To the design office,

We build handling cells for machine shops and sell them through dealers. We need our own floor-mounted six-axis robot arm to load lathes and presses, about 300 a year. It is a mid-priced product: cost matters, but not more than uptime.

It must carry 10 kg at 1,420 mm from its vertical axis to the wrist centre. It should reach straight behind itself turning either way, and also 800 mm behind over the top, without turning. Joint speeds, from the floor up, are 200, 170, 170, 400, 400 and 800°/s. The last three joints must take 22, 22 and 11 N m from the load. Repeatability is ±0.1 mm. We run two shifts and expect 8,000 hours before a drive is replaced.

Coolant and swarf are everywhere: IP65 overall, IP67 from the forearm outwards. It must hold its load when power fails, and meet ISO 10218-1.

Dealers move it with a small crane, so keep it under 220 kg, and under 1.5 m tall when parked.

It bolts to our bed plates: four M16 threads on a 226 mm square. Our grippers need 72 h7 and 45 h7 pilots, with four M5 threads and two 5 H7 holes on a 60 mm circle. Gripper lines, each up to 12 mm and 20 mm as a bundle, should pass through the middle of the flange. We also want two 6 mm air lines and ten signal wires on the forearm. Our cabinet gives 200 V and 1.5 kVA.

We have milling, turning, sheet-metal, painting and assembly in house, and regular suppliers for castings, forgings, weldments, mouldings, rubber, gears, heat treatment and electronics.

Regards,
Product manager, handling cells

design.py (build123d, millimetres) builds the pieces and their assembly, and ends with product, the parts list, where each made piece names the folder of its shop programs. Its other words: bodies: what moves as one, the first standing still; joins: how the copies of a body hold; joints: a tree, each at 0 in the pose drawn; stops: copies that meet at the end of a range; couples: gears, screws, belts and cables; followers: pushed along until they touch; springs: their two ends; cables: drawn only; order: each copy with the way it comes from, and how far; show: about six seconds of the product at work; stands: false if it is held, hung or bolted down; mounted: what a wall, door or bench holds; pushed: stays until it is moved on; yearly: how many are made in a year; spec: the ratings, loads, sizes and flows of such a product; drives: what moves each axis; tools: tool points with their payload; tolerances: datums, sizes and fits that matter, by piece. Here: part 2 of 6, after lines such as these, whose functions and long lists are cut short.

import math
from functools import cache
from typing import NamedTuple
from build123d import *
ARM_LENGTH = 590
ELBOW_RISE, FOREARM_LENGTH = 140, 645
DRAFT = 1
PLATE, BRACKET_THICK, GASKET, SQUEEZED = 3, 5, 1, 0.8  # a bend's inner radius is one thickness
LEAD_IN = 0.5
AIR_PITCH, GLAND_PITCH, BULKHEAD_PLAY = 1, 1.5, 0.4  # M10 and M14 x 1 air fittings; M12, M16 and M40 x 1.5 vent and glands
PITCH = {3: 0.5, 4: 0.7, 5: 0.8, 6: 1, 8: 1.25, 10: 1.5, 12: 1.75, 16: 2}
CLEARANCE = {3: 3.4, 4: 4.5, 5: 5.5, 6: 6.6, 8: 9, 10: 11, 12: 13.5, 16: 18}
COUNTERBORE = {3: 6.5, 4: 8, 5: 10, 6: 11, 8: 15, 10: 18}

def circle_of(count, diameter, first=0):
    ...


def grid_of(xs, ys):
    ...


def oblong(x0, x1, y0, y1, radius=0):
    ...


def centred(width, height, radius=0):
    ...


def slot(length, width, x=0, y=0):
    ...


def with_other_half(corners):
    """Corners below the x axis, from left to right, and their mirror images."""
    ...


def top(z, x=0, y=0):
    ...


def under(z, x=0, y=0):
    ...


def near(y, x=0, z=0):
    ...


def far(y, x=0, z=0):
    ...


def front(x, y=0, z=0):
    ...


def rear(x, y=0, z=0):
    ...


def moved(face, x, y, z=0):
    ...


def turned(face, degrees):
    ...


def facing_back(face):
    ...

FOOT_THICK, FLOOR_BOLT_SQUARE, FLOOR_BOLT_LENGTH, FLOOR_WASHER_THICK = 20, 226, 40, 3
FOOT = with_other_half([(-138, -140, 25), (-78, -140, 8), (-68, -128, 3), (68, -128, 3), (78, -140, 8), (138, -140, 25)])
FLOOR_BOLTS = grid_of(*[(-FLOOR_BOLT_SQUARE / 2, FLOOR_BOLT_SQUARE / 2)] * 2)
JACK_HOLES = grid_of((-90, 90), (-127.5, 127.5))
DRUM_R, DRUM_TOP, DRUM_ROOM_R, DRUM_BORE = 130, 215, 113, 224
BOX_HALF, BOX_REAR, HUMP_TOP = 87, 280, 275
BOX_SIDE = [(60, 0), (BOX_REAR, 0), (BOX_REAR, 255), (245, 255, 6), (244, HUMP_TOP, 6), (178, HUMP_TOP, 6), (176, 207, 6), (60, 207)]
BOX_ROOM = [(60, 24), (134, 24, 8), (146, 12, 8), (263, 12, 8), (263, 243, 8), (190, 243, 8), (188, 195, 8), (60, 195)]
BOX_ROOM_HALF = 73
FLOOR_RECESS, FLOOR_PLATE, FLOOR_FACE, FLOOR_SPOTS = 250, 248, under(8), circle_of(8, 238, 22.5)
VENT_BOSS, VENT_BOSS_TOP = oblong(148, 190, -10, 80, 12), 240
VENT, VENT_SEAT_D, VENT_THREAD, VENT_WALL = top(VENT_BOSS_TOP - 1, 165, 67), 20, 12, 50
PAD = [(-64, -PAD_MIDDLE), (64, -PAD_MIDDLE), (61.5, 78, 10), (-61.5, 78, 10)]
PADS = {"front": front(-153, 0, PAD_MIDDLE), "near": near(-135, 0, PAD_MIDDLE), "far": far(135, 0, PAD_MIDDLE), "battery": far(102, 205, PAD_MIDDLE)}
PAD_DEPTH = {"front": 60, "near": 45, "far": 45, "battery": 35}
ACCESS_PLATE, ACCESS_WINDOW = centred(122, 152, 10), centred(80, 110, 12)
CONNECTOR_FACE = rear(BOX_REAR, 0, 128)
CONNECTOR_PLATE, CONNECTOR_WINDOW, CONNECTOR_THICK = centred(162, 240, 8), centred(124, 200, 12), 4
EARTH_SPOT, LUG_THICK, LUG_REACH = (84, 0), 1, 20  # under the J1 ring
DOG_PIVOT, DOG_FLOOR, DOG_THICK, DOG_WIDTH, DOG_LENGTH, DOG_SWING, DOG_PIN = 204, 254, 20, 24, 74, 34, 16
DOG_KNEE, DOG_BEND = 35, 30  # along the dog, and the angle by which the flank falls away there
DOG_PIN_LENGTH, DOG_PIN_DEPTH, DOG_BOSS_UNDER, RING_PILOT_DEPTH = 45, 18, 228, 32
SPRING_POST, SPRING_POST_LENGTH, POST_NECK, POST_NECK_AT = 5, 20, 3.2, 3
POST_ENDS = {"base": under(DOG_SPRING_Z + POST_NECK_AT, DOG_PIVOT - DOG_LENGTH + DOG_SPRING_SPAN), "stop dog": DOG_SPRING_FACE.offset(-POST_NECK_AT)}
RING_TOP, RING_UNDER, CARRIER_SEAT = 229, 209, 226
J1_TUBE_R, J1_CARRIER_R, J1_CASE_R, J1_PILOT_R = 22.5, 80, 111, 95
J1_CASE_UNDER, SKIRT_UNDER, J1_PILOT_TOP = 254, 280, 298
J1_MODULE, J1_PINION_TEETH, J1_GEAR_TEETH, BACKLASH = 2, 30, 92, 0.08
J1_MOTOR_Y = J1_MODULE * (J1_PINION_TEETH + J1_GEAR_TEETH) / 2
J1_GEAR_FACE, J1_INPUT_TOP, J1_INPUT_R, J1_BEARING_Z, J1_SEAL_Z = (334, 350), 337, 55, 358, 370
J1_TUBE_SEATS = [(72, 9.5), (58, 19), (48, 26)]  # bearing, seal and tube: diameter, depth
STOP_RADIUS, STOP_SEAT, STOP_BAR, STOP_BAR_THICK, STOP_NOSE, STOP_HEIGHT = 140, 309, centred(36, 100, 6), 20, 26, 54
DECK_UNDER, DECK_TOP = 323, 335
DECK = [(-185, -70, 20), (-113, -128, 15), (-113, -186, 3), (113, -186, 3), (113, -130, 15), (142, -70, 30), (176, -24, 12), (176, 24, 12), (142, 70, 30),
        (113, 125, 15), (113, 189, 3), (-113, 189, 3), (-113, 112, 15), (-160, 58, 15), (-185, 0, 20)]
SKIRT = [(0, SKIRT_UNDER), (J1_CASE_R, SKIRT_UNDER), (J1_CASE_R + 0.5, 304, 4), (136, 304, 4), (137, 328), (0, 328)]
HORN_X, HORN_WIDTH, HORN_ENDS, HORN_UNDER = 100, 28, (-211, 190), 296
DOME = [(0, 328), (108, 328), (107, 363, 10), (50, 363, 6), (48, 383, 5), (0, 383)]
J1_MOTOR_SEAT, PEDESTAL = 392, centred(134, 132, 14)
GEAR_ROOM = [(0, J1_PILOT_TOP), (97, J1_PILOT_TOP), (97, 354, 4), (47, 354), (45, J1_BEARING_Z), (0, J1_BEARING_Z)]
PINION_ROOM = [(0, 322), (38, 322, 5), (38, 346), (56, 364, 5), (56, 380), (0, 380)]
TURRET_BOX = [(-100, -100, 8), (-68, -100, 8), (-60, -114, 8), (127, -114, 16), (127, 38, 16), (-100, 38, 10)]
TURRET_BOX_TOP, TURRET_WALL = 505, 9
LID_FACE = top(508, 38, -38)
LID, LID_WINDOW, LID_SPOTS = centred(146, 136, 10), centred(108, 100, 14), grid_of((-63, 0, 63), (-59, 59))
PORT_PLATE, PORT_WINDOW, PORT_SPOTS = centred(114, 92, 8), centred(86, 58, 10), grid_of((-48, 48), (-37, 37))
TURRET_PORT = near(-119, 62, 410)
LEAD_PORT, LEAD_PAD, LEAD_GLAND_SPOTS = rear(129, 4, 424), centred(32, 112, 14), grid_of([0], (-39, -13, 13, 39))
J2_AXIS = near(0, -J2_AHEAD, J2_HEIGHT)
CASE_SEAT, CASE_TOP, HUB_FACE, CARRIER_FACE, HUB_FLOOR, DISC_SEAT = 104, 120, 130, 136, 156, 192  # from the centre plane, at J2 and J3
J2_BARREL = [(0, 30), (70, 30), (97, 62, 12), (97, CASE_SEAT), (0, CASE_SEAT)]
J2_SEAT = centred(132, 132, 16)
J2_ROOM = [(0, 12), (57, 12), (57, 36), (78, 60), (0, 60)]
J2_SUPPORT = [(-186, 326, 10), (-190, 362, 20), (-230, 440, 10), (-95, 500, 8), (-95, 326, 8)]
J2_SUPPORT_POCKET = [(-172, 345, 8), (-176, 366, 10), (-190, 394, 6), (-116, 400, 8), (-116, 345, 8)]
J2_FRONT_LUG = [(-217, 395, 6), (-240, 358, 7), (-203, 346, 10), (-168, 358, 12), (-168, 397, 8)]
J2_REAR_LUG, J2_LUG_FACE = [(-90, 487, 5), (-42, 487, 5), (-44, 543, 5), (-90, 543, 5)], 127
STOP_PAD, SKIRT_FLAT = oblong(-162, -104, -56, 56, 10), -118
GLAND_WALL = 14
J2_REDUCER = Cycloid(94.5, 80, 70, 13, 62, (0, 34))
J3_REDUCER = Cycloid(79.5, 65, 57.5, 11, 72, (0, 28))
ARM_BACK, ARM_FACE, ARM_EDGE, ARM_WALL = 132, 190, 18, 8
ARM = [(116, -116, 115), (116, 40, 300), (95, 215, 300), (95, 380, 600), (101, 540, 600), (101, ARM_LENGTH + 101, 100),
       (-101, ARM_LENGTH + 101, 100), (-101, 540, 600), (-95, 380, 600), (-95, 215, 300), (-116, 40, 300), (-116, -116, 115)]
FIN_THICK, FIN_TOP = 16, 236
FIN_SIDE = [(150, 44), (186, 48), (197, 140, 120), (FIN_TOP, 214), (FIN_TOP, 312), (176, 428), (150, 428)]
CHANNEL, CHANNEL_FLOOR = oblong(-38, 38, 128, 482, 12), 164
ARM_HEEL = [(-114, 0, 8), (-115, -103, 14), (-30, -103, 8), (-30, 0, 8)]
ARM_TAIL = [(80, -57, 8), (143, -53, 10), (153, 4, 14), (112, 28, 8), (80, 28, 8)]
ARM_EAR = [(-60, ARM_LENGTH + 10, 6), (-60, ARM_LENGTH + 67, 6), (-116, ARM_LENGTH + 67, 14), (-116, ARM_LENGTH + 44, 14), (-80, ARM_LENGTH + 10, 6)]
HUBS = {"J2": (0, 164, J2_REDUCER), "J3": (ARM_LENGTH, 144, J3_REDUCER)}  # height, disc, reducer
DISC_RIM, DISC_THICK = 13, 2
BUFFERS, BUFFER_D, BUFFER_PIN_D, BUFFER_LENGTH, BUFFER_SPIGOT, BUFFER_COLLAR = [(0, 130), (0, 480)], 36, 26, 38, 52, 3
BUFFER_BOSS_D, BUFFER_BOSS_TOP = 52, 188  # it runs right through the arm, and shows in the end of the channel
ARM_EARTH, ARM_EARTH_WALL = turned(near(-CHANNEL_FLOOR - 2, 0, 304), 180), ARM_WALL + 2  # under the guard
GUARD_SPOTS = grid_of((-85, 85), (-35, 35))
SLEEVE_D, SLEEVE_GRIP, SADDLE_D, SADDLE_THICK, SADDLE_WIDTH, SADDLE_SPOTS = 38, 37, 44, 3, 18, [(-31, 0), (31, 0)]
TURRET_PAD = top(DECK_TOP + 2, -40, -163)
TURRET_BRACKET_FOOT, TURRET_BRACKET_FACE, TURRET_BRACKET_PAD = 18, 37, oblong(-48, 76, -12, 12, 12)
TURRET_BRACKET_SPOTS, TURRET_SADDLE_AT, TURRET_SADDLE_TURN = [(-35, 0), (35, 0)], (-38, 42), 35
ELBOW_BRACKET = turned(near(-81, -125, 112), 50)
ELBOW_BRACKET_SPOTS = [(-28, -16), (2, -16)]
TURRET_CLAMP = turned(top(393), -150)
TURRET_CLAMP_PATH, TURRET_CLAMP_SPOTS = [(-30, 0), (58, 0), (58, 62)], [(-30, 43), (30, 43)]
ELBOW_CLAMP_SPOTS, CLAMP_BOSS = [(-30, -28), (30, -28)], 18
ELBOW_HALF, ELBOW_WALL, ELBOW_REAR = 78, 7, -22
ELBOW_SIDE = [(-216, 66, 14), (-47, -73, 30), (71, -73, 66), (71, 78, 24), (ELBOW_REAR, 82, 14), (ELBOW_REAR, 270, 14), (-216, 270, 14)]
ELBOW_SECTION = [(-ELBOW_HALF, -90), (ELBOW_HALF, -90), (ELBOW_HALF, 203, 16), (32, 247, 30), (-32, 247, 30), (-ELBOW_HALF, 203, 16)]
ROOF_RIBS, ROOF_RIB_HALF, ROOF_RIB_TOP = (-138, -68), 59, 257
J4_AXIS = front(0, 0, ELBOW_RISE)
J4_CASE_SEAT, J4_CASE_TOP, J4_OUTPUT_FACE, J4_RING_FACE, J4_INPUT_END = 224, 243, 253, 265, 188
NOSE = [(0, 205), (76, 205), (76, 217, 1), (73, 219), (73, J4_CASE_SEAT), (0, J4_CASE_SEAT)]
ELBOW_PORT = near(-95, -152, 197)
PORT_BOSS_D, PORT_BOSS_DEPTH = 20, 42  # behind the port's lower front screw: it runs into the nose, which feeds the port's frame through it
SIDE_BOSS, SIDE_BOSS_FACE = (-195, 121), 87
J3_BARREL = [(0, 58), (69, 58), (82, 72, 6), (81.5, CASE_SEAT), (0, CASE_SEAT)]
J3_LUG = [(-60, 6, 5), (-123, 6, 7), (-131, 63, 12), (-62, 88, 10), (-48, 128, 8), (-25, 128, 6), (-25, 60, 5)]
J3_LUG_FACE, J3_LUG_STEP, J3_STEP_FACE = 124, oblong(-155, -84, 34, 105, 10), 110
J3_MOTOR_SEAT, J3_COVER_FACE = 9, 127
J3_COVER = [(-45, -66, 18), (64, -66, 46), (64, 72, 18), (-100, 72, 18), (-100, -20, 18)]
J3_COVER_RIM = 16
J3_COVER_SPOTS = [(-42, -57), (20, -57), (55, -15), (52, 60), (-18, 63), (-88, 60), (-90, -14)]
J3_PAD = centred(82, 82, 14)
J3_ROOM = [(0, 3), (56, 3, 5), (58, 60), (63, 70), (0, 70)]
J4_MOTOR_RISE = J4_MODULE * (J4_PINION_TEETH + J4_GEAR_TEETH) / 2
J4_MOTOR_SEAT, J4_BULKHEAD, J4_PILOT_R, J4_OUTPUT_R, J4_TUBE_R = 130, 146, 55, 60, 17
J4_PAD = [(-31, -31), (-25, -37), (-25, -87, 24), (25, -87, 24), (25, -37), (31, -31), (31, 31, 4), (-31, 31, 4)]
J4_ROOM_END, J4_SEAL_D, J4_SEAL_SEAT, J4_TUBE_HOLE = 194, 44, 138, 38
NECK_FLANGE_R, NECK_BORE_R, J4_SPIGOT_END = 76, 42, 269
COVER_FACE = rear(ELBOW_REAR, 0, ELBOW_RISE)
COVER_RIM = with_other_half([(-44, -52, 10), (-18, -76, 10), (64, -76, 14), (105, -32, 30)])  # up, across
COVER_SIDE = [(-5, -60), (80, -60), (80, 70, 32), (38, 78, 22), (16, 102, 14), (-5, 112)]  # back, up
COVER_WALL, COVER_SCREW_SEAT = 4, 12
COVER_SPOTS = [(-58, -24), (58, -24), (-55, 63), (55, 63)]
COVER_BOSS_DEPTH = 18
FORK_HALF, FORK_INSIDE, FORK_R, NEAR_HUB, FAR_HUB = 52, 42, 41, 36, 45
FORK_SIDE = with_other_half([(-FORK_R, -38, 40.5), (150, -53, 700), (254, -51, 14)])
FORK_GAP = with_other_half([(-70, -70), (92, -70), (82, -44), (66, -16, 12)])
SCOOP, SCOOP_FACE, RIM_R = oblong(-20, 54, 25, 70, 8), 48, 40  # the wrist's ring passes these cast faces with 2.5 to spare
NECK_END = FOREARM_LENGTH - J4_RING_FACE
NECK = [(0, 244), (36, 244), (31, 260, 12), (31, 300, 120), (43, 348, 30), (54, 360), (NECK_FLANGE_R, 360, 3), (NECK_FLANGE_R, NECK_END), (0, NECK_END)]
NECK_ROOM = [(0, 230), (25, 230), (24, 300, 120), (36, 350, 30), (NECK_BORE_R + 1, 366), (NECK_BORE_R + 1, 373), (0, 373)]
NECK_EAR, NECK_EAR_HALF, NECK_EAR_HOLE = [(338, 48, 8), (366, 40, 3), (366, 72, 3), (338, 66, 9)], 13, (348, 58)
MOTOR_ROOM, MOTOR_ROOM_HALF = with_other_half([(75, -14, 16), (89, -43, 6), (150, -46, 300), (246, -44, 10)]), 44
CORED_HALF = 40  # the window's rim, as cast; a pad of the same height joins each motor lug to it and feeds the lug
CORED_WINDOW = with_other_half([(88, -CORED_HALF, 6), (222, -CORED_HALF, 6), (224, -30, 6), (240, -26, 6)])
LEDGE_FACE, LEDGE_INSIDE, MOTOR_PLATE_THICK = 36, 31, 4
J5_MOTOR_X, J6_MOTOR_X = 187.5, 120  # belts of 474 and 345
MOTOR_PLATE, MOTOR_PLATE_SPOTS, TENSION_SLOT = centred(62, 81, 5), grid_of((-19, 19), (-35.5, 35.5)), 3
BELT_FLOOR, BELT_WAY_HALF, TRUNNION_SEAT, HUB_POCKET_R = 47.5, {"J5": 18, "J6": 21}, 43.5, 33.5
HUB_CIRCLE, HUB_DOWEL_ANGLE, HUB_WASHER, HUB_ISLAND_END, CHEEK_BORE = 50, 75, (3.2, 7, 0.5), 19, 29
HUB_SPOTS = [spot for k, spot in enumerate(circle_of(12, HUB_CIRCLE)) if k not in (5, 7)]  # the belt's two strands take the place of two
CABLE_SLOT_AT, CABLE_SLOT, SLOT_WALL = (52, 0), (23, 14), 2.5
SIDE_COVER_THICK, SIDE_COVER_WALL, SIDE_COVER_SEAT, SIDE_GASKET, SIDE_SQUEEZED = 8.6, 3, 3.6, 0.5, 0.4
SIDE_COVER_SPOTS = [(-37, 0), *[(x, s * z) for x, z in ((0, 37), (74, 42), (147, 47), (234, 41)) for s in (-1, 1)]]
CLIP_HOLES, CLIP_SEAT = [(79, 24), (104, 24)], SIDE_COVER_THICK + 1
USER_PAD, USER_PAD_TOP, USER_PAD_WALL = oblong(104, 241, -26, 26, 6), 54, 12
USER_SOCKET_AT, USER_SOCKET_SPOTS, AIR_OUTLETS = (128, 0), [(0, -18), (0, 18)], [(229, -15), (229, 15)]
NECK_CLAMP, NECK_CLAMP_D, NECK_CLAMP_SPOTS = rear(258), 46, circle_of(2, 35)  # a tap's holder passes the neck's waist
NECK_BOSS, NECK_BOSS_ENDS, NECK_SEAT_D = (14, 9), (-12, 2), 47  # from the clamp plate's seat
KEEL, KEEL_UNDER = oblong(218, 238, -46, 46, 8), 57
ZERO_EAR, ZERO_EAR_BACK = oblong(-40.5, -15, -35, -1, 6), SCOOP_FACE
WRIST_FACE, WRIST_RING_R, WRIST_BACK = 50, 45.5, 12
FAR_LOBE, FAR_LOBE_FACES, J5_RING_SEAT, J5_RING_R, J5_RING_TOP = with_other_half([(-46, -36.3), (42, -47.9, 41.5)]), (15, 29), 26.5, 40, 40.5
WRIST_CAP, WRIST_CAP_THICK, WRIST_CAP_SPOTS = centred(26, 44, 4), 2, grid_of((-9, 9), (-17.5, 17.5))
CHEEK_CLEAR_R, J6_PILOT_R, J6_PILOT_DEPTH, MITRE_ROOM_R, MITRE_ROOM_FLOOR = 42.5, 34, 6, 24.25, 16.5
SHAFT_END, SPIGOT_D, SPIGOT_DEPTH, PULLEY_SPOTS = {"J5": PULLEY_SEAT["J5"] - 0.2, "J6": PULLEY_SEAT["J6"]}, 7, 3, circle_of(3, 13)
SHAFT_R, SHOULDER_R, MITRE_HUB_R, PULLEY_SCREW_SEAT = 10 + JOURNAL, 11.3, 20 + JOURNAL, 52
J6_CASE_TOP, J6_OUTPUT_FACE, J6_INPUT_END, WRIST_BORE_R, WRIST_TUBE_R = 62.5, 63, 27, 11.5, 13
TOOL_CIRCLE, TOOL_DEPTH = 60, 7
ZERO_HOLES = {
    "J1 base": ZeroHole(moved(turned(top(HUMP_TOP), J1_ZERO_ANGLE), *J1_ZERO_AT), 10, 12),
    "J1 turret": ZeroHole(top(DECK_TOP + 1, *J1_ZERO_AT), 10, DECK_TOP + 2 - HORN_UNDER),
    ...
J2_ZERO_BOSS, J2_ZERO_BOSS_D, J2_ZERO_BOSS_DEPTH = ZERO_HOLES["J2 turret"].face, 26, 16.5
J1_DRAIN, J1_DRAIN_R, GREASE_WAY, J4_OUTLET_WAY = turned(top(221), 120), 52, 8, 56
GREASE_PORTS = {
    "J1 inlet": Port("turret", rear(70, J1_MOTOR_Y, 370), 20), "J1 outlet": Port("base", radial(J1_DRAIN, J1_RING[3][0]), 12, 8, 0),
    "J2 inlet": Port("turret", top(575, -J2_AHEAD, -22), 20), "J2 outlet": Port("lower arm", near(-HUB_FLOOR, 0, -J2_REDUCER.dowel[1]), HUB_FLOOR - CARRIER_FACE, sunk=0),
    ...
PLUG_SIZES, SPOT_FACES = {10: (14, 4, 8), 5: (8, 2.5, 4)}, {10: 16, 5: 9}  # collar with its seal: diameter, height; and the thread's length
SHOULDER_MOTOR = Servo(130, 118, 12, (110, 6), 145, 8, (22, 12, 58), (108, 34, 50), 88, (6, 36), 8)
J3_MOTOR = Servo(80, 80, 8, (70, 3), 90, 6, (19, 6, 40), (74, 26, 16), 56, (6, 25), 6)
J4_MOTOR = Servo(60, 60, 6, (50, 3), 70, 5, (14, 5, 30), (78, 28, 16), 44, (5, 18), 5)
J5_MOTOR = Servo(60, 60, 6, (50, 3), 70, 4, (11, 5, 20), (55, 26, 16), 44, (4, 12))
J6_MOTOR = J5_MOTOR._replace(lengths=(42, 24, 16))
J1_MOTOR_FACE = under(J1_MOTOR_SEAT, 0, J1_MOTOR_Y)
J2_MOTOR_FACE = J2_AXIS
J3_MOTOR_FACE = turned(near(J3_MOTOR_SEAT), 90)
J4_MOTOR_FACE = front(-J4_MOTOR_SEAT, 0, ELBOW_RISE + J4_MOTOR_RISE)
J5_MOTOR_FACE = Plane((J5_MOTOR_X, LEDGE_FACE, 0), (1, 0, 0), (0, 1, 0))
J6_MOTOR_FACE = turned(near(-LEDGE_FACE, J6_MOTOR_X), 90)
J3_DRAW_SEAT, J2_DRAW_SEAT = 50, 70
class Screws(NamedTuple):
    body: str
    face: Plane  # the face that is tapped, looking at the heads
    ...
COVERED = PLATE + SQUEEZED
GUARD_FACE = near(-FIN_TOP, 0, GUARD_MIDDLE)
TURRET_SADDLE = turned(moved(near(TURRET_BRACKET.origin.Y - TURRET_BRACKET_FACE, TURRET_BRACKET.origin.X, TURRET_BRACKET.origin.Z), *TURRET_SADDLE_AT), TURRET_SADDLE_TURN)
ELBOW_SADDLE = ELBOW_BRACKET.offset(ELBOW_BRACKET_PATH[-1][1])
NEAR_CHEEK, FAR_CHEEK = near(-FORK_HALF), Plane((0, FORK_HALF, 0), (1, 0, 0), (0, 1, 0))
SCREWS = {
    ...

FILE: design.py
    "J1 pinion screw": Screws("J1 rotor", J1_MOTOR_FACE.offset(SHOULDER_MOTOR.shaft[2]), [(0, 0)], 8, 16, 4, button=True),
    "J2 motor screw": Screws("turret", facing_back(J2_MOTOR_FACE), SHOULDER_MOTOR.spots, 8, 25, SHOULDER_MOTOR.flange),
    "J2 draw screw": Screws("J2 rotor", J2_MOTOR_FACE.offset(SHOULDER_MOTOR.shaft[2]), [(0, 0)], 8, 25, J2_DRAW_SEAT - SHOULDER_MOTOR.shaft[2]),
    "J2 case screw": Screws("turret", J2_AXIS.offset(CASE_SEAT), circle_of(16, 174, 11.25), 8, 30, CASE_TOP - CASE_SEAT, "cream"),
    "Lid screw": Screws("turret", LID_FACE, LID_SPOTS, 5, 12, COVERED, "cream"),
    "Turret port screw": Screws("turret", TURRET_PORT, PORT_SPOTS, 5, 10, COVERED, "cream", True),
    "Turret bracket screw": Screws("turret", TURRET_PAD, TURRET_BRACKET_SPOTS, 6, 20, 2 * BRACKET_THICK, button=True, through=TURRET_PAD.origin.Z - DECK_UNDER),
    "Turret saddle screw": Screws("turret", TURRET_SADDLE, SADDLE_SPOTS, 5, 8, SADDLE_THICK, through=BRACKET_THICK),
    "Turret earth screw": Screws("turret", turned(moved(TURRET_PAD, 67, 0), 180), [(0, 0)], 5, 8, LUG_THICK, "steel", True, TURRET_PAD.origin.Z - DECK_UNDER),
    "Turret clamp screw": Screws("turret", TURRET_CLAMP, TURRET_CLAMP_SPOTS, 5, 12, PLATE),
    "Arm earth screw": Screws("lower arm", ARM_EARTH, [(0, 0)], 5, 8, LUG_THICK, "steel", True, ARM_EARTH_WALL),
    "J2 carrier screw": Screws("lower arm", near(-CARRIER_FACE), circle_of(12, 110, 15), 10, 35, HUB_FLOOR - CARRIER_FACE),
    "J3 carrier screw": Screws("lower arm", near(-CARRIER_FACE, 0, ARM_LENGTH), circle_of(12, 90, 15), 8, 35, HUB_FLOOR - CARRIER_FACE),
    **{f"{joint} disc screw": Screws("lower arm", near(-DISC_SEAT, 0, z), circle_of(6, d - 12, 30), 4, 8, DISC_THICK, button=True) for joint, (z, d, _) in HUBS.items()},
    "Guard screw": Screws("lower arm", GUARD_FACE, GUARD_SPOTS, 5, 12, PLATE, "cream", True),
    "Guard saddle screw": Screws("lower arm", GUARD_FACE.offset(-SADDLE_THICK), SADDLE_SPOTS, 5, 12, PLATE + SADDLE_THICK, "cream", True),
    "J3 case screw": Screws("elbow", near(-CASE_SEAT), circle_of(16, 146, 11.25), 6, 30, CASE_TOP - CASE_SEAT, "cream"),
    "J3 motor screw": Screws("elbow", facing_back(J3_MOTOR_FACE), J3_MOTOR.spots, 6, 20, J3_MOTOR.flange, through=J3_MOTOR_SEAT + J3_ROOM[0][1]),
    "J3 draw screw": Screws("J3 rotor", J3_MOTOR_FACE.offset(J3_MOTOR.shaft[2]), [(0, 0)], 6, 20, J3_DRAW_SEAT - J3_MOTOR.shaft[2]),
    "J3 cover screw": Screws("elbow", far(J3_COVER_FACE), [(-x, z) for x, z in J3_COVER_SPOTS], 5, 12, COVERED, "cream", True),
    "J4 motor screw": Screws("elbow", facing_back(J4_MOTOR_FACE), J4_MOTOR.spots, 5, 16, J4_MOTOR.flange),
    "J4 pinion screw": Screws("J4 rotor", J4_MOTOR_FACE.offset(J4_MOTOR.shaft[2]), [(0, 0)], 5, 10, 3, button=True),
    "J4 gear screw": Screws("J4 input", facing_back(J4_AXIS.offset(J4_INPUT_END)), circle_of(6, 51), 4, 40, 34),
    "J4 case screw": Screws("elbow", J4_AXIS.offset(J4_CASE_SEAT), circle_of(12, 132, 15), 5, 30, J4_CASE_TOP - J4_CASE_SEAT, "cream"),
    "Elbow cover screw": Screws("elbow", COVER_FACE, COVER_SPOTS, 5, 20, COVER_SCREW_SEAT + SQUEEZED, "cream"),
    "Elbow clamp screw": Screws("elbow", COVER_FACE, ELBOW_CLAMP_SPOTS, 5, 12, PLATE),
    "Elbow port screw": Screws("elbow", ELBOW_PORT, PORT_SPOTS, 5, 12, COVERED, "cream", True),
    "Elbow bracket screw": Screws("elbow", ELBOW_BRACKET, ELBOW_BRACKET_SPOTS, 5, 12, BRACKET_THICK, "steel", True),
    "Elbow saddle screw": Screws("elbow", ELBOW_SADDLE, SADDLE_SPOTS, 5, 8, SADDLE_THICK, through=BRACKET_THICK),
    "J4 output screw": Screws("forearm", front(FOREARM_LENGTH - J4_OUTPUT_FACE), circle_of(12, 102, 15), 5, 16, 6),
    "J4 tube screw": Screws("forearm", front(FOREARM_LENGTH - J4_SPIGOT_END), circle_of(3, 48, 90), 4, 10, 4),
    "Neck screw": Screws("forearm", front(NECK_END), circle_of(8, 132, 22.5), 6, 25, 15, "cream", through=14),
    "Neck clamp screw": Screws("forearm", NECK_CLAMP, NECK_CLAMP_SPOTS, 3, 10, PLATE),
    "J5 hub screw": Screws("forearm", far(FAR_HUB), HUB_SPOTS, 3, 14, FORK_HALF - FAR_HUB + HUB_WASHER[2]),
    "Trunnion screw": Screws("forearm", near(-TRUNNION_SEAT), circle_of(6, 59), 3, 10, BELT_FLOOR - TRUNNION_SEAT, through=TRUNNION_SEAT - NEAR_HUB),
    "J5 motor screw": Screws("forearm", facing_back(J5_MOTOR_FACE), J5_MOTOR.spots, 4, 10, J5_MOTOR.flange, through=MOTOR_PLATE_THICK),
    "J6 motor screw": Screws("forearm", facing_back(J6_MOTOR_FACE), J6_MOTOR.spots, 4, 10, J6_MOTOR.flange, through=MOTOR_PLATE_THICK),
    "J5 plate screw": Screws("forearm", J5_MOTOR_FACE, MOTOR_PLATE_SPOTS, 4, 10, MOTOR_PLATE_THICK),
    "J6 plate screw": Screws("forearm", near(-LEDGE_FACE, J6_MOTOR_X), MOTOR_PLATE_SPOTS, 4, 10, MOTOR_PLATE_THICK),
    "Near cover screw": Screws("forearm", NEAR_CHEEK, SIDE_COVER_SPOTS, 3, 10, SIDE_COVER_SEAT + SIDE_SQUEEZED, "cream"),
    "Far cover screw": Screws("forearm", FAR_CHEEK, SIDE_COVER_SPOTS, 3, 10, SIDE_COVER_SEAT + SIDE_SQUEEZED, "cream"),
    "User socket screw": Screws("forearm", top(USER_PAD_TOP, *USER_SOCKET_AT), USER_SOCKET_SPOTS, 3, 6, 2, button=True),
    "J5 pulley screw": Screws("J5 input", far(SHAFT_END["J5"]), PULLEY_SPOTS, 3, 12, PULLEY_SCREW_SEAT - SHAFT_END["J5"]),
    "J6 pulley screw": Screws("cross shaft", near(-SHAFT_END["J6"]), PULLEY_SPOTS, 3, 10, PULLEY_SCREW_SEAT - SHAFT_END["J6"]),
    "J5 ring screw": Screws("wrist", far(J5_RING_SEAT), circle_of(12, 72, 15)[1:-1], 3, 20, J5_RING_TOP - J5_RING_SEAT, "cream"),
    "Wrist cap screw": Screws("wrist", rear(-WRIST_BACK), WRIST_CAP_SPOTS, 3, 6, WRIST_CAP_THICK, "cream", through=MITRE_ROOM_FLOOR - WRIST_BACK),
    "J6 case screw": Screws("wrist", front(-WRIST_FACE), circle_of(12, 82), 3, 20, J6_CASE_TOP - WRIST_FACE, "steel"),
    "Flange screw": Screws("flange", front(-J6_OUTPUT_FACE), [spot for k, spot in enumerate(circle_of(12, TOOL_CIRCLE)) if k % 6 != 3], 4, 12, 5.5),
}


ROOF_HOLES = Screws("elbow", top(ROOF_RIB_TOP), grid_of(ROOF_RIBS, (-48, 48)), 6, 10, 2)
SIDE_HOLES = [Screws("elbow", face, [(0, 0)], 8, 10, 0) for face in (near(-SIDE_BOSS_FACE, *SIDE_BOSS), far(SIDE_BOSS_FACE, *SIDE_BOSS))]
CLIP_THREADS = Screws("forearm", top(CLIP_SEAT), CLIP_HOLES, 3, 3, 0)


class Dowel(NamedTuple):
    body: str
    face: Plane  # the joint face
    size: int
    length: int
    pressed: int = -1  # the side of the face on which it is pressed in
    play: float = 0.2  # in the other piece, which its pilot centres
    sunk: float = 0  # by which its middle lies under the face
    tight: float = 0  # by which the reamer is under its size where it is pressed in

    def hole(self, way):
        return self.size + (-self.tight if way == self.pressed else self.play)

    def reach(self, way):
        return self.length / 2 - way * self.sunk


HUB_DOWELS = dict(zip(("Upper hub dowel", "Lower hub dowel"), circle_of(2, HUB_CIRCLE, HUB_DOWEL_ANGLE)))
DOWELS = {
    "J1 ring dowel": Dowel("base", top(DRUM_TOP, 0, 118.5), 6, 16),
    "J1 carrier dowel": Dowel("base", top(CARRIER_SEAT, 0, 48), 8, 20),
    "Stop dowel": Dowel("turret", under(STOP_SEAT, -STOP_RADIUS), 12, 30, play=0),
    "J2 dowel": Dowel("lower arm", moved(near(-CARRIER_FACE), *J2_REDUCER.dowel), 8, 20, 1),
    "J3 dowel": Dowel("lower arm", moved(near(-CARRIER_FACE, 0, ARM_LENGTH), *J3_REDUCER.dowel), 8, 20, 1),
    "Neck dowel": Dowel("forearm", front(NECK_END, 66), 6, 16, play=0),
    "Upper hub dowel": Dowel("forearm", moved(far(FAR_HUB), *HUB_DOWELS["Upper hub dowel"]), 6, 16, 1, 0.02, sunk=2, tight=0.02),  # P7 in the aluminium: 4.5 kN at most draw it
    "Lower hub dowel": Dowel("forearm", turned(moved(far(FAR_HUB), *HUB_DOWELS["Lower hub dowel"]), HUB_DOWEL_ANGLE), 6, 16, 1, 0.02, sunk=2, tight=0.02),
}
HUB_DOWEL_SLOT = slot(DOWELS["Lower hub dowel"].size + 0.6, DOWELS["Lower hub dowel"].hole(-1))  # in the hub: it points at the upper dowel, which sets the hub; the lower one only clocks it
NECK_DOWEL_SLOT = slot(DOWELS["Neck dowel"].size + 2, DOWELS["Neck dowel"].size)  # radial: the spigot centres the forearm, and the dowel only clocks it


# ================================================================ sketches and features
def outline(corners):
    """A sketch on XY from its corners."""
    points = [Vector(c[0], c[1]) for c in corners]
    runs = []
    for k, (p, corner) in enumerate(zip(points, corners)):
        radius = corner[2] if len(corner) > 2 else 0
        u, v = (points[k - 1] - p).normalized(), (points[(k + 1) % len(points)] - p).normalized()
        half = math.radians(u.get_angle(v)) / 2
        reach = radius / math.tan(half) if radius > 0 else -radius
        crown = p + (u + v).normalized() * (radius / math.sin(half) - radius) if radius > 0 else None
        runs.append((p + u * reach, crown, p + v * reach))
    edges = []
    for (a, crown, b), (following, _, _) in zip(runs, runs[1:] + runs[:1]):
        if (b - a).length > 1e-6:
            edges.append(Edge.make_three_point_arc(a, crown, b) if crown else Edge.make_line(a, b))
        if (following - b).length > 1e-6:
            edges.append(Edge.make_line(b, following))
    face = Face(Wire(edges))
    return face if face.normal_at().Z > 0 else -face


def inset(corners, by, least=1):
    """The same outline, smaller all round."""
    points = [Vector(c[0], c[1]) for c in corners]
    way = math.copysign(1, sum(a.cross(b).Z for a, b in zip(points, points[1:] + points[:1])))
    smaller = []
    for k, (p, corner) in enumerate(zip(points, corners)):
        u, v = (p - points[k - 1]).normalized(), (points[(k + 1) % len(points)] - p).normalized()
        m, n = Vector(-u.Y, u.X) * way, Vector(-v.Y, v.X) * way
        q = p + (m + n) * (by / (1 + m.dot(n)))
        radius = corner[2] if len(corner) > 2 else 0
        smaller.append((q.X, q.Y, max(radius - by * math.copysign(1, u.cross(v).Z * way), least) if radius > 0 else radius))
    return smaller


def disc(diameter, x=0, y=0):
    return Face(Wire.make_circle(diameter / 2, top(0, x, y)))


def drafted(face, corners, depth, edge=0, draft=DRAFT):
    """A cast boss that stands on a face (behind it, if depth is negative) and narrows by the draft; its free edge is rounded."""
    crown = face.offset(depth)
    solid = Solid.make_loft([face * outline(corners).outer_wire(), crown * outline(inset(corners, abs(depth) * math.tan(math.radians(draft)))).outer_wire()], ruled=True)
    return solid.fillet(edge, [e for e in solid.edges() if all(abs(crown.to_local_coords(e @ t).Z) < 1e-4 for t in (0, 0.5, 1))]) if edge else solid


def both_ways(face, corners, depth, edge=0, draft=DRAFT):
    """A cast body that narrows to both sides of the parting."""
    return drafted(face, corners, depth, edge, draft).fuse(drafted(face, corners, -depth, edge, draft))


def prism(face, sketch, start, end):
    return Solid.extrude(face.offset(start) * (outline(sketch) if isinstance(sketch, list) else sketch), face.z_dir * (end - start))


def rods(face, spots, diameter, start, end):
    return [prism(face, disc(diameter, *spot), start, end) for spot in spots]


def turn(profile, axis=Plane.XY, mode=Mode.ADD):
    revolve(axis * (Plane.XZ * outline(profile)), Axis(axis.origin, axis.z_dir), mode=mode)


def cut(*tools):
    add(list(tools), mode=Mode.SUBTRACT)


def drill(face, spots, diameter, start, end):
    cut(*rods(face, spots, diameter, start, end))


def bore(face, diameter, depth, lead_in=LEAD_IN):
    """A seat sunk into a face, with a lead-in."""
    r = diameter / 2
    turn([(0, 0), (r + lead_in, 0), (r, -lead_in), (r, -depth), (0, -depth)], face, Mode.SUBTRACT)


def tap(*sets, face=None):
    """The tapped holes of sets of screws."""
    holes = []
    for s in sets:
        r, core = s.size / 2, (s.size - PITCH[s.size]) / 2
        steps = [(r, -s.thread)] if s.through else [(r, -s.thread), (core, -s.thread), (core, -s.drilled)]
        hole = Solid.revolve(Plane.XZ * outline([(0, 0), (r, 0), *steps, (0, -s.drilled)]), 360, Axis.Z)
        holes += [moved(face or s.face, *spot) * hole for spot in s.spots]
    cut(*holes)


def clear(screws, face=None, sunk=0):
    """Clearance holes, and counterbores for the heads."""
    face = face or screws.face
    drill(face, screws.spots, CLEARANCE[screws.size], 0, screws.grip)
    if sunk:
        drill(face, screws.spots, COUNTERBORE[screws.size], screws.grip, screws.grip + sunk)


def ream(dowel, way):
    drill(dowel.face, [(0, 0)], dowel.hole(way), 0, way * (dowel.reach(way) + 1))


def ream_zero(*names):
    cut(*(prism(hole.face, disc(hole.size), -hole.depth, 1) for hole in map(ZERO_HOLES.get, names)))


def tap_ports(body):
    ports = [port for port in GREASE_PORTS.values() if port.body == body]
    cut(*(prism(port.face, disc(port.size), -port.wall, 1) for port in ports), *(prism(port.face, disc(SPOT_FACES[port.size]), -port.sunk, 2) for port in ports if port.sunk))


def blend(builder, radius, keep=lambda p: True):
    """Fillets where the last feature meets the body."""
    fillet([e for e in builder.edges(Select.NEW) if keep(e @ 0.5)], radius)


def spur_outline(module, teeth):
    """Involute teeth of 20 degrees, the first on +x."""
    pitch, pressure = module * teeth / 2, math.radians(20)
    base, tip, root = pitch * math.cos(pressure), pitch + module, pitch - 1.25 * module
    involute = lambda a: math.tan(a) - a
    half = lambda r: (math.pi * module / 2 - BACKLASH) / (2 * pitch) + involute(pressure) - involute(math.acos(min(base / r, 1)))
    at = lambda r, a: Vector(r * math.cos(a), r * math.sin(a))
    low, edges = max(base, root), []
    for k in range(teeth):
        a, step = 2 * math.pi * k / teeth, 2 * math.pi / teeth
        for side in (-1, 1):
            edges.append(Edge.make_three_point_arc(*(at(r, a + side * half(r)) for r in (low, (low + tip) / 2, tip))))
            if root < base:
                edges.append(Edge.make_line(at(root, a + side * half(low)), at(low, a + side * half(low))))
        edges.append(Edge.make_three_point_arc(at(tip, a - half(tip)), at(tip, a), at(tip, a + half(tip))))
        edges.append(Edge.make_three_point_arc(at(root, a + half(low)), at(root, a + step / 2), at(root, a + step - half(low))))
    return Face(Wire(edges))


def key_height(servo):
    """From the shaft's axis to the top of the keyway in a hub (DIN 6885)."""
    return servo.shaft[0] / 2 + servo.key[0] / 2 - 0.2


def keyway(servo, start, end):
    cut(prism(Plane.XY, oblong(0, key_height(servo), -servo.key[0] / 2, servo.key[0] / 2), start, end))

# ================================================================ base
def dog_pocket():
    """The fan in which the stop dog swings; its flanks are the J1 stop."""
    a, r, mouth = math.radians(DOG_SWING), DOG_WIDTH / 2, -42
    apex, knee = r / math.sin(a), Vector(-DOG_KNEE, -r).rotate(Axis.Z, DOG_SWING)
    spread = (knee.X - mouth) * math.tan(a + math.radians(DOG_BEND)) - knee.Y
    return with_other_half([(mouth, -spread), (knee.X, knee.Y), (r + 1, -(apex - r - 1) * math.tan(a), 6.5)])


@cache
def base_skin():
    lean = math.tan(math.radians(DRAFT))
    with BuildPart() as box:
        extrude(near(-BOX_HALF) * outline(BOX_SIDE), -2 * BOX_HALF)
        add(prism(rear(0), [(-BOX_HALF, 0), (BOX_HALF, 0), (BOX_HALF - 300 * lean, 300), (300 * lean - BOX_HALF, 300)], 0, 300), mode=Mode.INTERSECT)
        fillet([e for e in box.edges() if abs((e @ 0.5).Y) > 80 and (e @ 0.5).Z > 200 and (e @ 0.5).X < BOX_REAR - 1], 5)
    with BuildPart() as skin:
        turn([(0, 0), (DRUM_R, 0), (DRUM_R - DRUM_TOP * lean, DRUM_TOP), (0, DRUM_TOP)])
        add(box.part)
        blend(skin, 6, lambda p: p.Z > 1)
        for side, face in PADS.items():
            extrude(face * outline(PAD), -PAD_DEPTH[side])
            blend(skin, 4, lambda p: p.Z > 1)
        add(drafted(top(0), FOOT, FOOT_THICK, 2))
        add(drafted(top(200), VENT_BOSS, VENT_BOSS_TOP - 200, 4))
    return skin.part


@cache
def base_room():
    with BuildPart() as room:
        turn([(0, 0), (DRUM_ROOM_R, 0), (DRUM_ROOM_R, 182), (DRUM_BORE / 2 - 3, 188), (DRUM_BORE / 2 - 3, DRUM_TOP), (0, DRUM_TOP)])
        box = prism(near(0), BOX_ROOM, -BOX_ROOM_HALF, BOX_ROOM_HALF)
        add(box.fillet(5, [e for e in box.edges() if abs((e @ 0.5).Y) > BOX_ROOM_HALF - 1]) - prism(top(180), disc(2 * DRUM_R), 0, 40))
        for side, face in PADS.items():
            extrude(face * outline(ACCESS_WINDOW), -PAD_DEPTH[side])
        extrude(CONNECTOR_FACE * outline(CONNECTOR_WINDOW), -30)
        cut(drafted(top(DOG_FLOOR, DOG_PIVOT), oblong(-24, 18, -18, 18, 12), DOG_BOSS_UNDER - DOG_FLOOR, 3))
    return room.part


@cache
def make_base():
    with BuildPart() as base:
        add(base_skin())
        cut(base_room())
        bore(top(DRUM_TOP), DRUM_BORE, RING_PILOT_DEPTH)
        bore(under(0), FLOOR_RECESS, FLOOR_FACE.origin.Z)
        drill(top(0), FLOOR_BOLTS, CLEARANCE[16], 0, FOOT_THICK)
        drill(top(0), JACK_HOLES, 8, 0, FOOT_THICK)
        cut(prism(top(DOG_FLOOR, DOG_PIVOT), dog_pocket(), 0, HUMP_TOP - DOG_FLOOR))
        drill(top(DOG_FLOOR, DOG_PIVOT), [(0, 0)], DOG_PIN, -DOG_PIN_DEPTH, 0)
        drill(POST_ENDS["base"], [(0, 0)], SPRING_POST, 0, SPRING_POST_LENGTH)
        tap(*(SCREWS[f"{side.title()} plate screw"] for side in PADS), *(SCREWS[name] for name in ("Floor plate screw", "Connector plate screw", "Dog cap screw", "J1 ring screw")))
        ream(DOWELS["J1 ring dowel"], -1)
        ream_zero("J1 base")
        drill(VENT, [(0, 0)], VENT_SEAT_D, 0, 2)
        drill(VENT, [(0, 0)], VENT_THREAD, -VENT_THREAD, 0)
        drill(VENT, [(0, 0)], VENT_THREAD - GLAND_PITCH, -VENT_WALL, 0)
    return base.part


# ================================================================ turret
def horn(x, end):
    """A lifting horn: flat on top, round below, deepest at its tip."""
    section = lambda y, low: near(y, x) * outline([(-HORN_WIDTH / 2, DECK_TOP + 1, 3), (-HORN_WIDTH / 2, low, HORN_WIDTH / 2 - 1), (HORN_WIDTH / 2, low, HORN_WIDTH / 2 - 1), (HORN_WIDTH / 2, DECK_TOP + 1, 3)]).outer_wire()
    way = math.copysign(1, end)
    return Solid.make_loft([section(end, HORN_UNDER), section(end - 28 * way, HORN_UNDER), section(70 * way, 314)], ruled=True)


@cache
def turret_skin():
    with BuildPart() as box:
        add(drafted(top(DECK_TOP - 4), TURRET_BOX, TURRET_BOX_TOP - DECK_TOP + 4, 6))
    with BuildPart() as skin:
        add(drafted(top(DECK_UNDER), DECK, DECK_TOP - DECK_UNDER, 2))
        turn(SKIRT)
        blend(skin, 5)
        cut(prism(under(DECK_UNDER), oblong(-150, SKIRT_FLAT, -90, 90), 0, 30))
        add(drafted(top(328), STOP_PAD, STOP_SEAT - 328))
        add(drafted(top(328, 0, J1_MOTOR_Y), centred(96, 96, 47), -15, 5))
        blend(skin, 5)
        add([horn(x, end) for x in (-HORN_X, HORN_X) for end in HORN_ENDS])
        turn(DOME)
        blend(skin, 3)
        add(drafted(top(330, 0, J1_MOTOR_Y), PEDESTAL, J1_MOTOR_SEAT - 330))
        blend(skin, 3)
        add(box.part)
        add(drafted(LID_FACE.offset(-8), inset(LID, -1), 8))
        add(prism(TURRET_PORT, inset(PORT_PLATE, -2), -12, 0))
        add(prism(LEAD_PORT, LEAD_PAD, -8, 0))
        add(prism(TURRET_PAD, TURRET_BRACKET_PAD, -6, 0))
        add(both_ways(near(-51), J2_SUPPORT, 47, 7))
        blend(skin, 3)
        turn(J2_BARREL, J2_AXIS)
        add(prism(J2_AXIS, J2_SEAT, 0, 56))
        blend(skin, 3)
        add(drafted(near(-60), J2_FRONT_LUG, 64, 4))
        blend(skin, 3)
        add(drafted(near(-70), J2_REAR_LUG, J2_LUG_FACE - 70, 3) - prism(J2_AXIS, disc(2 * J2_REDUCER.flange_r + 9), CASE_SEAT - 3, HUB_FACE))
        add(prism(J2_ZERO_BOSS, slot(J2_ZERO_BOSS_D + 16, J2_ZERO_BOSS_D - 2, -8), -J2_ZERO_BOSS_DEPTH, 0))
        add([prism(GREASE_PORTS[f"{j} inlet"].face, disc(24), -16, 0) for j in ("J1", "J2")])
    return skin.part


@cache
def turret_rooms():
    with BuildPart() as gears:
        turn(GEAR_ROOM)
        turn(PINION_ROOM, top(0, 0, J1_MOTOR_Y))
    with BuildPart() as shoulder:
        turn(J2_ROOM, J2_AXIS)
    with BuildPart() as box:
        add(drafted(top(DECK_TOP + 6), inset(TURRET_BOX, TURRET_WALL, 5), TURRET_BOX_TOP - DECK_TOP - 18, 4))
        turn(DOME, mode=Mode.SUBTRACT)
        turn([(0, -10), (69, -10), (69, 30), (96, 62), (96, 110), (0, 110)], J2_AXIS, Mode.SUBTRACT)
        cut(*rods(TURRET_CLAMP, TURRET_CLAMP_SPOTS, CLAMP_BOSS, -32, 0))
        add(prism(LID_FACE, LID_WINDOW, -25, 0))
        add(prism(TURRET_PORT, PORT_WINDOW, -22, 0))
    return gears.part, shoulder.part, box.part, prism(near(0), J2_SUPPORT_POCKET, 0, 88)


@cache
def make_turret():
    with BuildPart() as turret:
        add(turret_skin())
        cut(*turret_rooms())
        bore(under(SKIRT_UNDER), 2 * J1_PILOT_R, J1_PILOT_TOP - SKIRT_UNDER + 1, 1)
        bore(under(J1_BEARING_Z), *J1_TUBE_SEATS[0])
        cut(*(prism(top(J1_BEARING_Z), disc(diameter), 0, depth) for diameter, depth in J1_TUBE_SEATS[1:]))
        bore(top(J1_MOTOR_SEAT, 0, J1_MOTOR_Y), SHOULDER_MOTOR.pilot[0], 13)
        bore(J2_AXIS.offset(CASE_SEAT), 2 * J2_REDUCER.pilot_r, CASE_SEAT - J2_ROOM[-1][1], 1)
        bore(facing_back(J2_AXIS), SHOULDER_MOTOR.pilot[0], 13)
        tap(*(SCREWS[name] for name in ("J1 case screw", "Stop block screw", "J1 motor screw", "J2 motor screw", "J2 case screw", "Lid screw", "Turret port screw", "Turret bracket screw",
                                        "Turret earth screw", "Turret clamp screw")))
        drill(LEAD_PORT, LEAD_GLAND_SPOTS, 16, -GLAND_WALL, 0)
        ream(DOWELS["Stop dowel"], -1)
        ream_zero("J1 turret", "J2 turret")
        tap_ports("turret")
    return turret.part


# ================================================================ lower arm
@cache
def lower_arm_skin():
    back = near(-ARM_BACK)
    with BuildPart() as fins:
        add(drafted(back, ARM, FIN_TOP - ARM_BACK))
        cut(drafted(back, inset(ARM, FIN_THICK + 3), FIN_TOP - ARM_BACK + 1, draft=-DRAFT))
        add(prism(front(0), FIN_SIDE, -130, 130), mode=Mode.INTERSECT)
        blend(fins, 3, lambda p: p.Y < -177)
    with BuildPart() as skin:
        add(drafted(back, ARM, ARM_FACE - ARM_BACK, ARM_EDGE))
        add(fins.part)
        add([drafted(back, ARM_HEEL, 42, 6), drafted(back, ARM_TAIL, 44, 4), drafted(back, ARM_EAR, 44, 4)])
        blend(skin, 6)
        cut(drafted(near(-ARM_FACE - 1), CHANNEL, CHANNEL_FLOOR - ARM_FACE - 1, 9, 5))
        blend(skin, 6)
        for spot in BUFFERS:
            turn([(0, CHANNEL_FLOOR - 1), (BUFFER_BOSS_D / 2 + 1, CHANNEL_FLOOR - 1), (BUFFER_BOSS_D / 2, BUFFER_BOSS_TOP, 3), (0, BUFFER_BOSS_TOP)], near(0, *spot))
            blend(skin, 3)
        for height, diameter, reducer in HUBS.values():
            turn([(0, HUB_FACE), (reducer.carrier_r + 14, HUB_FACE), (reducer.carrier_r + 16, ARM_BACK + 1), (0, ARM_BACK + 1)], near(0, 0, height))
            turn([(0, ARM_FACE - 1), (diameter / 2 + 2, ARM_FACE - 1), (diameter / 2, DISC_SEAT), (0, DISC_SEAT)], near(0, 0, height))
        add(rods(near(-HUB_FACE), BUFFERS, BUFFER_D + 2, 0, 4))
        add(drafted(ARM_EARTH.offset(-4), centred(18, 18, 8), 4))
    return skin.part


@cache
def lower_arm_room():
    with BuildPart() as room:
        add(drafted(near(-ARM_BACK - ARM_WALL), inset(ARM, ARM_WALL + 1), ARM_FACE - ARM_BACK - 2 * ARM_WALL, ARM_EDGE - ARM_WALL))
        cut(drafted(near(-ARM_FACE), inset(CHANNEL, -ARM_WALL), CHANNEL_FLOOR - ARM_FACE - ARM_WALL, 12, 5))
        cut(*rods(near(-ARM_BACK), BUFFERS, BUFFER_BOSS_D, 0, ARM_FACE - ARM_BACK))
        for height, diameter, reducer in HUBS.values():
            hub = near(0, 0, height)
            turn([(0, ARM_BACK), (reducer.carrier_r + 12, ARM_BACK), (reducer.carrier_r + 4, HUB_FLOOR - 3), (diameter / 2 - DISC_RIM - 3, HUB_FLOOR - 3), (diameter / 2 - DISC_RIM - 3, HUB_FLOOR), (0, HUB_FLOOR)], hub, Mode.SUBTRACT)
            turn([(0, ARM_FACE - 12), (diameter / 2 + 2, ARM_FACE - 12), (diameter / 2 + 8, ARM_FACE), (0, ARM_FACE)], hub, Mode.SUBTRACT)
            add(prism(hub, disc(diameter - 2 * DISC_RIM), ARM_FACE - 16, DISC_SEAT))
    return room.part


@cache
def make_lower_arm():
    with BuildPart() as arm:
        add(lower_arm_skin())
        cut(lower_arm_room())
        for joint, (height, _, reducer) in HUBS.items():
            bore(far(-HUB_FACE, 0, height), 2 * reducer.carrier_r, CARRIER_FACE - HUB_FACE)
            clear(SCREWS[f"{joint} carrier screw"])
            ream(DOWELS[f"{joint} dowel"], 1)
        tap(*(SCREWS[name] for name in ("J2 disc screw", "J3 disc screw", "Guard screw", "Arm earth screw")))
        for spot in BUFFERS:
            bore(far(-HUB_FACE, *spot), BUFFER_PIN_D, BUFFER_SPIGOT)
        ream_zero("J2 arm", "J3 arm")
        tap_ports("lower arm")
    return arm.part


# ================================================================ elbow
def cover_rim():
    return [(across, up, r) for up, across, r in COVER_RIM]


@cache
def elbow_skin():
    with BuildPart() as skin:
        add(both_ways(near(0), ELBOW_SIDE, ELBOW_HALF + 5))
        add(prism(rear(0), ELBOW_SECTION, -230, 90), mode=Mode.INTERSECT)
        blend(skin, 10)
        turn(NOSE, J4_AXIS)
        blend(skin, 4)
        add(prism(COVER_FACE, cover_rim(), -16, 0))
        add([both_ways(near(0), oblong(x - 10, x + 10, 205, ROOF_RIB_TOP + 2, 6), ROOF_RIB_HALF, 4) for x in ROOF_RIBS])
        blend(skin, 4)
        add(drafted(ELBOW_PORT.offset(-92), inset(PORT_PLATE, -3), 92))
        blend(skin, 3)
        add(both_ways(near(0, *SIDE_BOSS), centred(25, 25, 12), SIDE_BOSS_FACE, 2))
        blend(skin, 4)
        turn(J3_BARREL, near(0))
        blend(skin, 3)
        add(drafted(near(-60), J3_LUG, J3_LUG_FACE - 60, 4) - prism(near(0), disc(2 * J3_REDUCER.flange_r + 9), CASE_SEAT - 3, 130))
        add(drafted(near(0), inset(J3_COVER, -3), -J3_COVER_FACE))
        blend(skin, 8)
        add(drafted(ELBOW_BRACKET.offset(-8), slot(54, 20, -13, -16), 8))
        add([prism(port.face, disc(22), -12, 0) for port in GREASE_PORTS.values() if port.body == "elbow"])
    return skin.part


@cache
def elbow_rooms():
    pinion = moved(J4_AXIS, 0, J4_MOTOR_RISE)
    with BuildPart() as gears:
        turn([(0, J4_BULKHEAD), (44, J4_BULKHEAD, 3), (44, 180), (J4_PILOT_R - 2, J4_ROOM_END), (0, J4_ROOM_END)], J4_AXIS)
        turn([(0, J4_BULKHEAD), (27, J4_BULKHEAD, 3), (27, 180, 6), (0, 180)], pinion)
    with BuildPart() as shoulder:
        turn(J3_ROOM, near(0))
    with BuildPart() as room:
        add(both_ways(near(0), inset([(x - 8 * (x == ELBOW_REAR), z, r) for x, z, r in ELBOW_SIDE], ELBOW_WALL + 1), ELBOW_HALF))
        add(prism(rear(0), inset(ELBOW_SECTION, ELBOW_WALL), -230, 90), mode=Mode.INTERSECT)
        blend(room, 4)
        add(prism(near(0), inset(J3_COVER, J3_COVER_RIM, 8), -J3_COVER_FACE, -50))
        add(prism(ELBOW_PORT, PORT_WINDOW, -60, 0))
        add(prism(COVER_FACE, inset(cover_rim(), 8, 6), -30, 0))
        cut(*rods(COVER_FACE, COVER_SPOTS, 17, -COVER_BOSS_DEPTH, 0), *(prism(COVER_FACE, slot(CLAMP_BOSS, CLAMP_BOSS + 10, x, y - 5), -16, 0) for x, y in ELBOW_CLAMP_SPOTS))
        cut(prism(GREASE_PORTS["J4 outlet"].face, disc(20), -J4_OUTLET_WAY, 0))
        cut(prism(ELBOW_PORT, disc(PORT_BOSS_D, *PORT_SPOTS[0]), -PORT_BOSS_DEPTH, 0))
        turn([(0, J4_MOTOR_SEAT + 3), (51, J4_MOTOR_SEAT + 3, 5), (51, 176), (74, 200), (74, 230), (0, 230)], J4_AXIS, Mode.SUBTRACT)
        cut(prism(pinion, oblong(-35, 35, -40, 60, 4), J4_MOTOR_SEAT + 3, 230))
        cut(prism(pinion, J4_PAD, J4_MOTOR_SEAT, J4_BULKHEAD))
        turn([(0, 3 - J3_MOTOR_SEAT), (67, 3 - J3_MOTOR_SEAT), (67, 50), (80, 66), (80, 90), (0, 90)], near(0), Mode.SUBTRACT)
        cut(prism(near(0), J3_PAD, -J3_MOTOR_SEAT, 0))
        cut(*rods(ELBOW_BRACKET, ELBOW_BRACKET_SPOTS, 14, -20, 0), *rods(near(0), [SIDE_BOSS], 20, 60, 80), *rods(near(0), [SIDE_BOSS], 20, -80, -60))
    return gears.part, shoulder.part, room.part


@cache
def make_elbow():
    with BuildPart() as elbow:
        add(elbow_skin())
        cut(*elbow_rooms())
        cut(prism(top(ROOF_RIB_TOP), oblong(-200, 0, -70, 70), 0, 5))
        cut(prism(near(0), J3_LUG_STEP, J3_STEP_FACE, J3_LUG_FACE))
        bore(near(-CASE_SEAT), 2 * J3_REDUCER.pilot_r, CASE_SEAT - J3_ROOM[-1][1], 1)
        bore(facing_back(J3_MOTOR_FACE), J3_MOTOR.pilot[0], 13)
        bore(J4_AXIS.offset(J4_CASE_SEAT), 2 * J4_PILOT_R, J4_CASE_SEAT - J4_ROOM_END, 1)
        bore(facing_back(J4_MOTOR_FACE), J4_MOTOR.pilot[0], J4_BULKHEAD - J4_MOTOR_SEAT + 1)
        bore(J4_AXIS.offset(J4_BULKHEAD), J4_SEAL_D, J4_BULKHEAD - J4_SEAL_SEAT)
        drill(J4_AXIS, [(0, 0)], J4_TUBE_HOLE, J4_MOTOR_SEAT, J4_SEAL_SEAT)
        tap(ROOF_HOLES, *SIDE_HOLES, *(SCREWS[name] for name in ("J3 case screw", "J3 motor screw", "J3 cover screw", "J4 motor screw", "J4 case screw", "Elbow cover screw", "Elbow port screw",
                                                                 "Elbow bracket screw", "Elbow clamp screw")))
        ream_zero("J3 elbow", "J4 elbow")
        tap_ports("elbow")
        drill(GREASE_PORTS["J4 outlet"].face, [(0, 0)], 10 - GREASE_PORTS["J4 outlet"].pitch, -J4_OUTLET_WAY, 0)
    return elbow.part


@cache
def elbow_cover_skin():
    with BuildPart() as skin:
        add(drafted(Plane.XY, cover_rim(), 82, 0, 1.5))
        add(prism(rear(0), [(up, back, *r) for back, up, *r in COVER_SIDE], -90, 90), mode=Mode.INTERSECT)
        blend(skin, 9)
    return skin.part


@cache
def elbow_cover_room():
    with BuildPart() as room:
        add(drafted(Plane.XY, inset(cover_rim(), COVER_WALL + 1, 4), 82, 0, 1.5))
        add(prism(rear(0), inset([(up, back if back > 0 else -12, *r) for back, up, *r in COVER_SIDE], COVER_WALL + 0.5), -90, 90), mode=Mode.INTERSECT)
        blend(room, 4.5)
        cut(*(drafted(top(90, *spot), centred(23, 23, 11), -92) for spot in COVER_SPOTS))
    return room.part


@cache
def make_elbow_cover():
    screws = SCREWS["Elbow cover screw"]
    with BuildPart() as cover:
        add(elbow_cover_skin())
        cut(elbow_cover_room())
        drill(Plane.XY, screws.spots, CLEARANCE[5], 0, COVER_SCREW_SEAT)
        drill(Plane.XY, screws.spots, 12, COVER_SCREW_SEAT, 90)
    return cover.part


# ================================================================ forearm
def cable_slot(wall=0):
    return slot(CABLE_SLOT[0] + 2 * wall, CABLE_SLOT[1] + 2 * wall, *CABLE_SLOT_AT)


def belt_island(joint):
    """What stays between the strands of a belt: the wall of the cable slot, and on the far side the seat of a hub screw."""
    (start, low, r), (end, _, _), (_, high, _), _ = cable_slot(SLOT_WALL)
    return oblong(HUB_ISLAND_END if joint == "J5" else start, end, low, high, r)


@cache
def forearm_skin():
    with BuildPart() as skin:
        add(both_ways(near(0), inset(FORK_SIDE, -1), FORK_HALF, draft=1.1))
        turn(NECK, rear(0))
        blend(skin, 6)
        add([both_ways(near(0), [(x, way * z, r) for x, z, r in NECK_EAR], NECK_EAR_HALF, 2) for way in (-1, 1)])
        blend(skin, 3)
        add(prism(top(46), USER_PAD, 0, USER_PAD_TOP - 46))
        add(both_ways(near(0), oblong(KEEL[0][0], KEEL[1][0], -KEEL_UNDER, -44, 4), KEEL[2][1], 3))
        blend(skin, 3)
        add(prism(near(0), ZERO_EAR, ZERO_EAR_BACK, FORK_HALF))
    return skin.part


@cache
def forearm_rooms():
    with BuildPart() as gap:
        add(prism(near(0), FORK_GAP, -FORK_INSIDE, FORK_INSIDE))
        for way in (-1, 1):
            add(prism(near(0), outline([(x, way * z, r) for x, z, r in SCOOP]) - disc(2 * RIM_R), -SCOOP_FACE, SCOOP_FACE))
        add(prism(near(0), outline(oblong(-60, 0, -60, 60)) - disc(2 * RIM_R), -SCOOP_FACE, SCOOP_FACE))
        cut(prism(near(0), disc(2 * FORK_R - 4), NEAR_HUB, 50))
    with BuildPart() as room:
        add(prism(near(0), MOTOR_ROOM, -MOTOR_ROOM_HALF, MOTOR_ROOM_HALF))
        add(prism(near(0), CORED_WINDOW, -FORK_HALF, FORK_HALF))
        turn(NECK_ROOM, rear(0))
        for x, way in ((J6_MOTOR_X, 1), (J5_MOTOR_X, -1)):
            cut(*(prism(near(0), oblong(x + dx - 6, x + dx + 6, math.copysign(LEDGE_INSIDE, z), math.copysign(50, z), 4), way * 24, way * LEDGE_FACE) for dx, z in MOTOR_PLATE_SPOTS))
            cut(*(prism(near(0), oblong(x + dx - 6, x + dx + 6, math.copysign(CORED_HALF, z), math.copysign(50, z)), way * LEDGE_FACE, way * MOTOR_ROOM_HALF) for dx, z in MOTOR_PLATE_SPOTS))
        cut(*(prism(near(0), slot(9, 14, 147, up * 48), way * 38, way * FORK_HALF) for up in (-1, 1) for way in (-1, 1)))
        cut(*(prism(NECK_CLAMP, slot(*NECK_BOSS, x + math.copysign(2.5, x)), *NECK_BOSS_ENDS) for x, _ in NECK_CLAMP_SPOTS))
    return gap.part, room.part
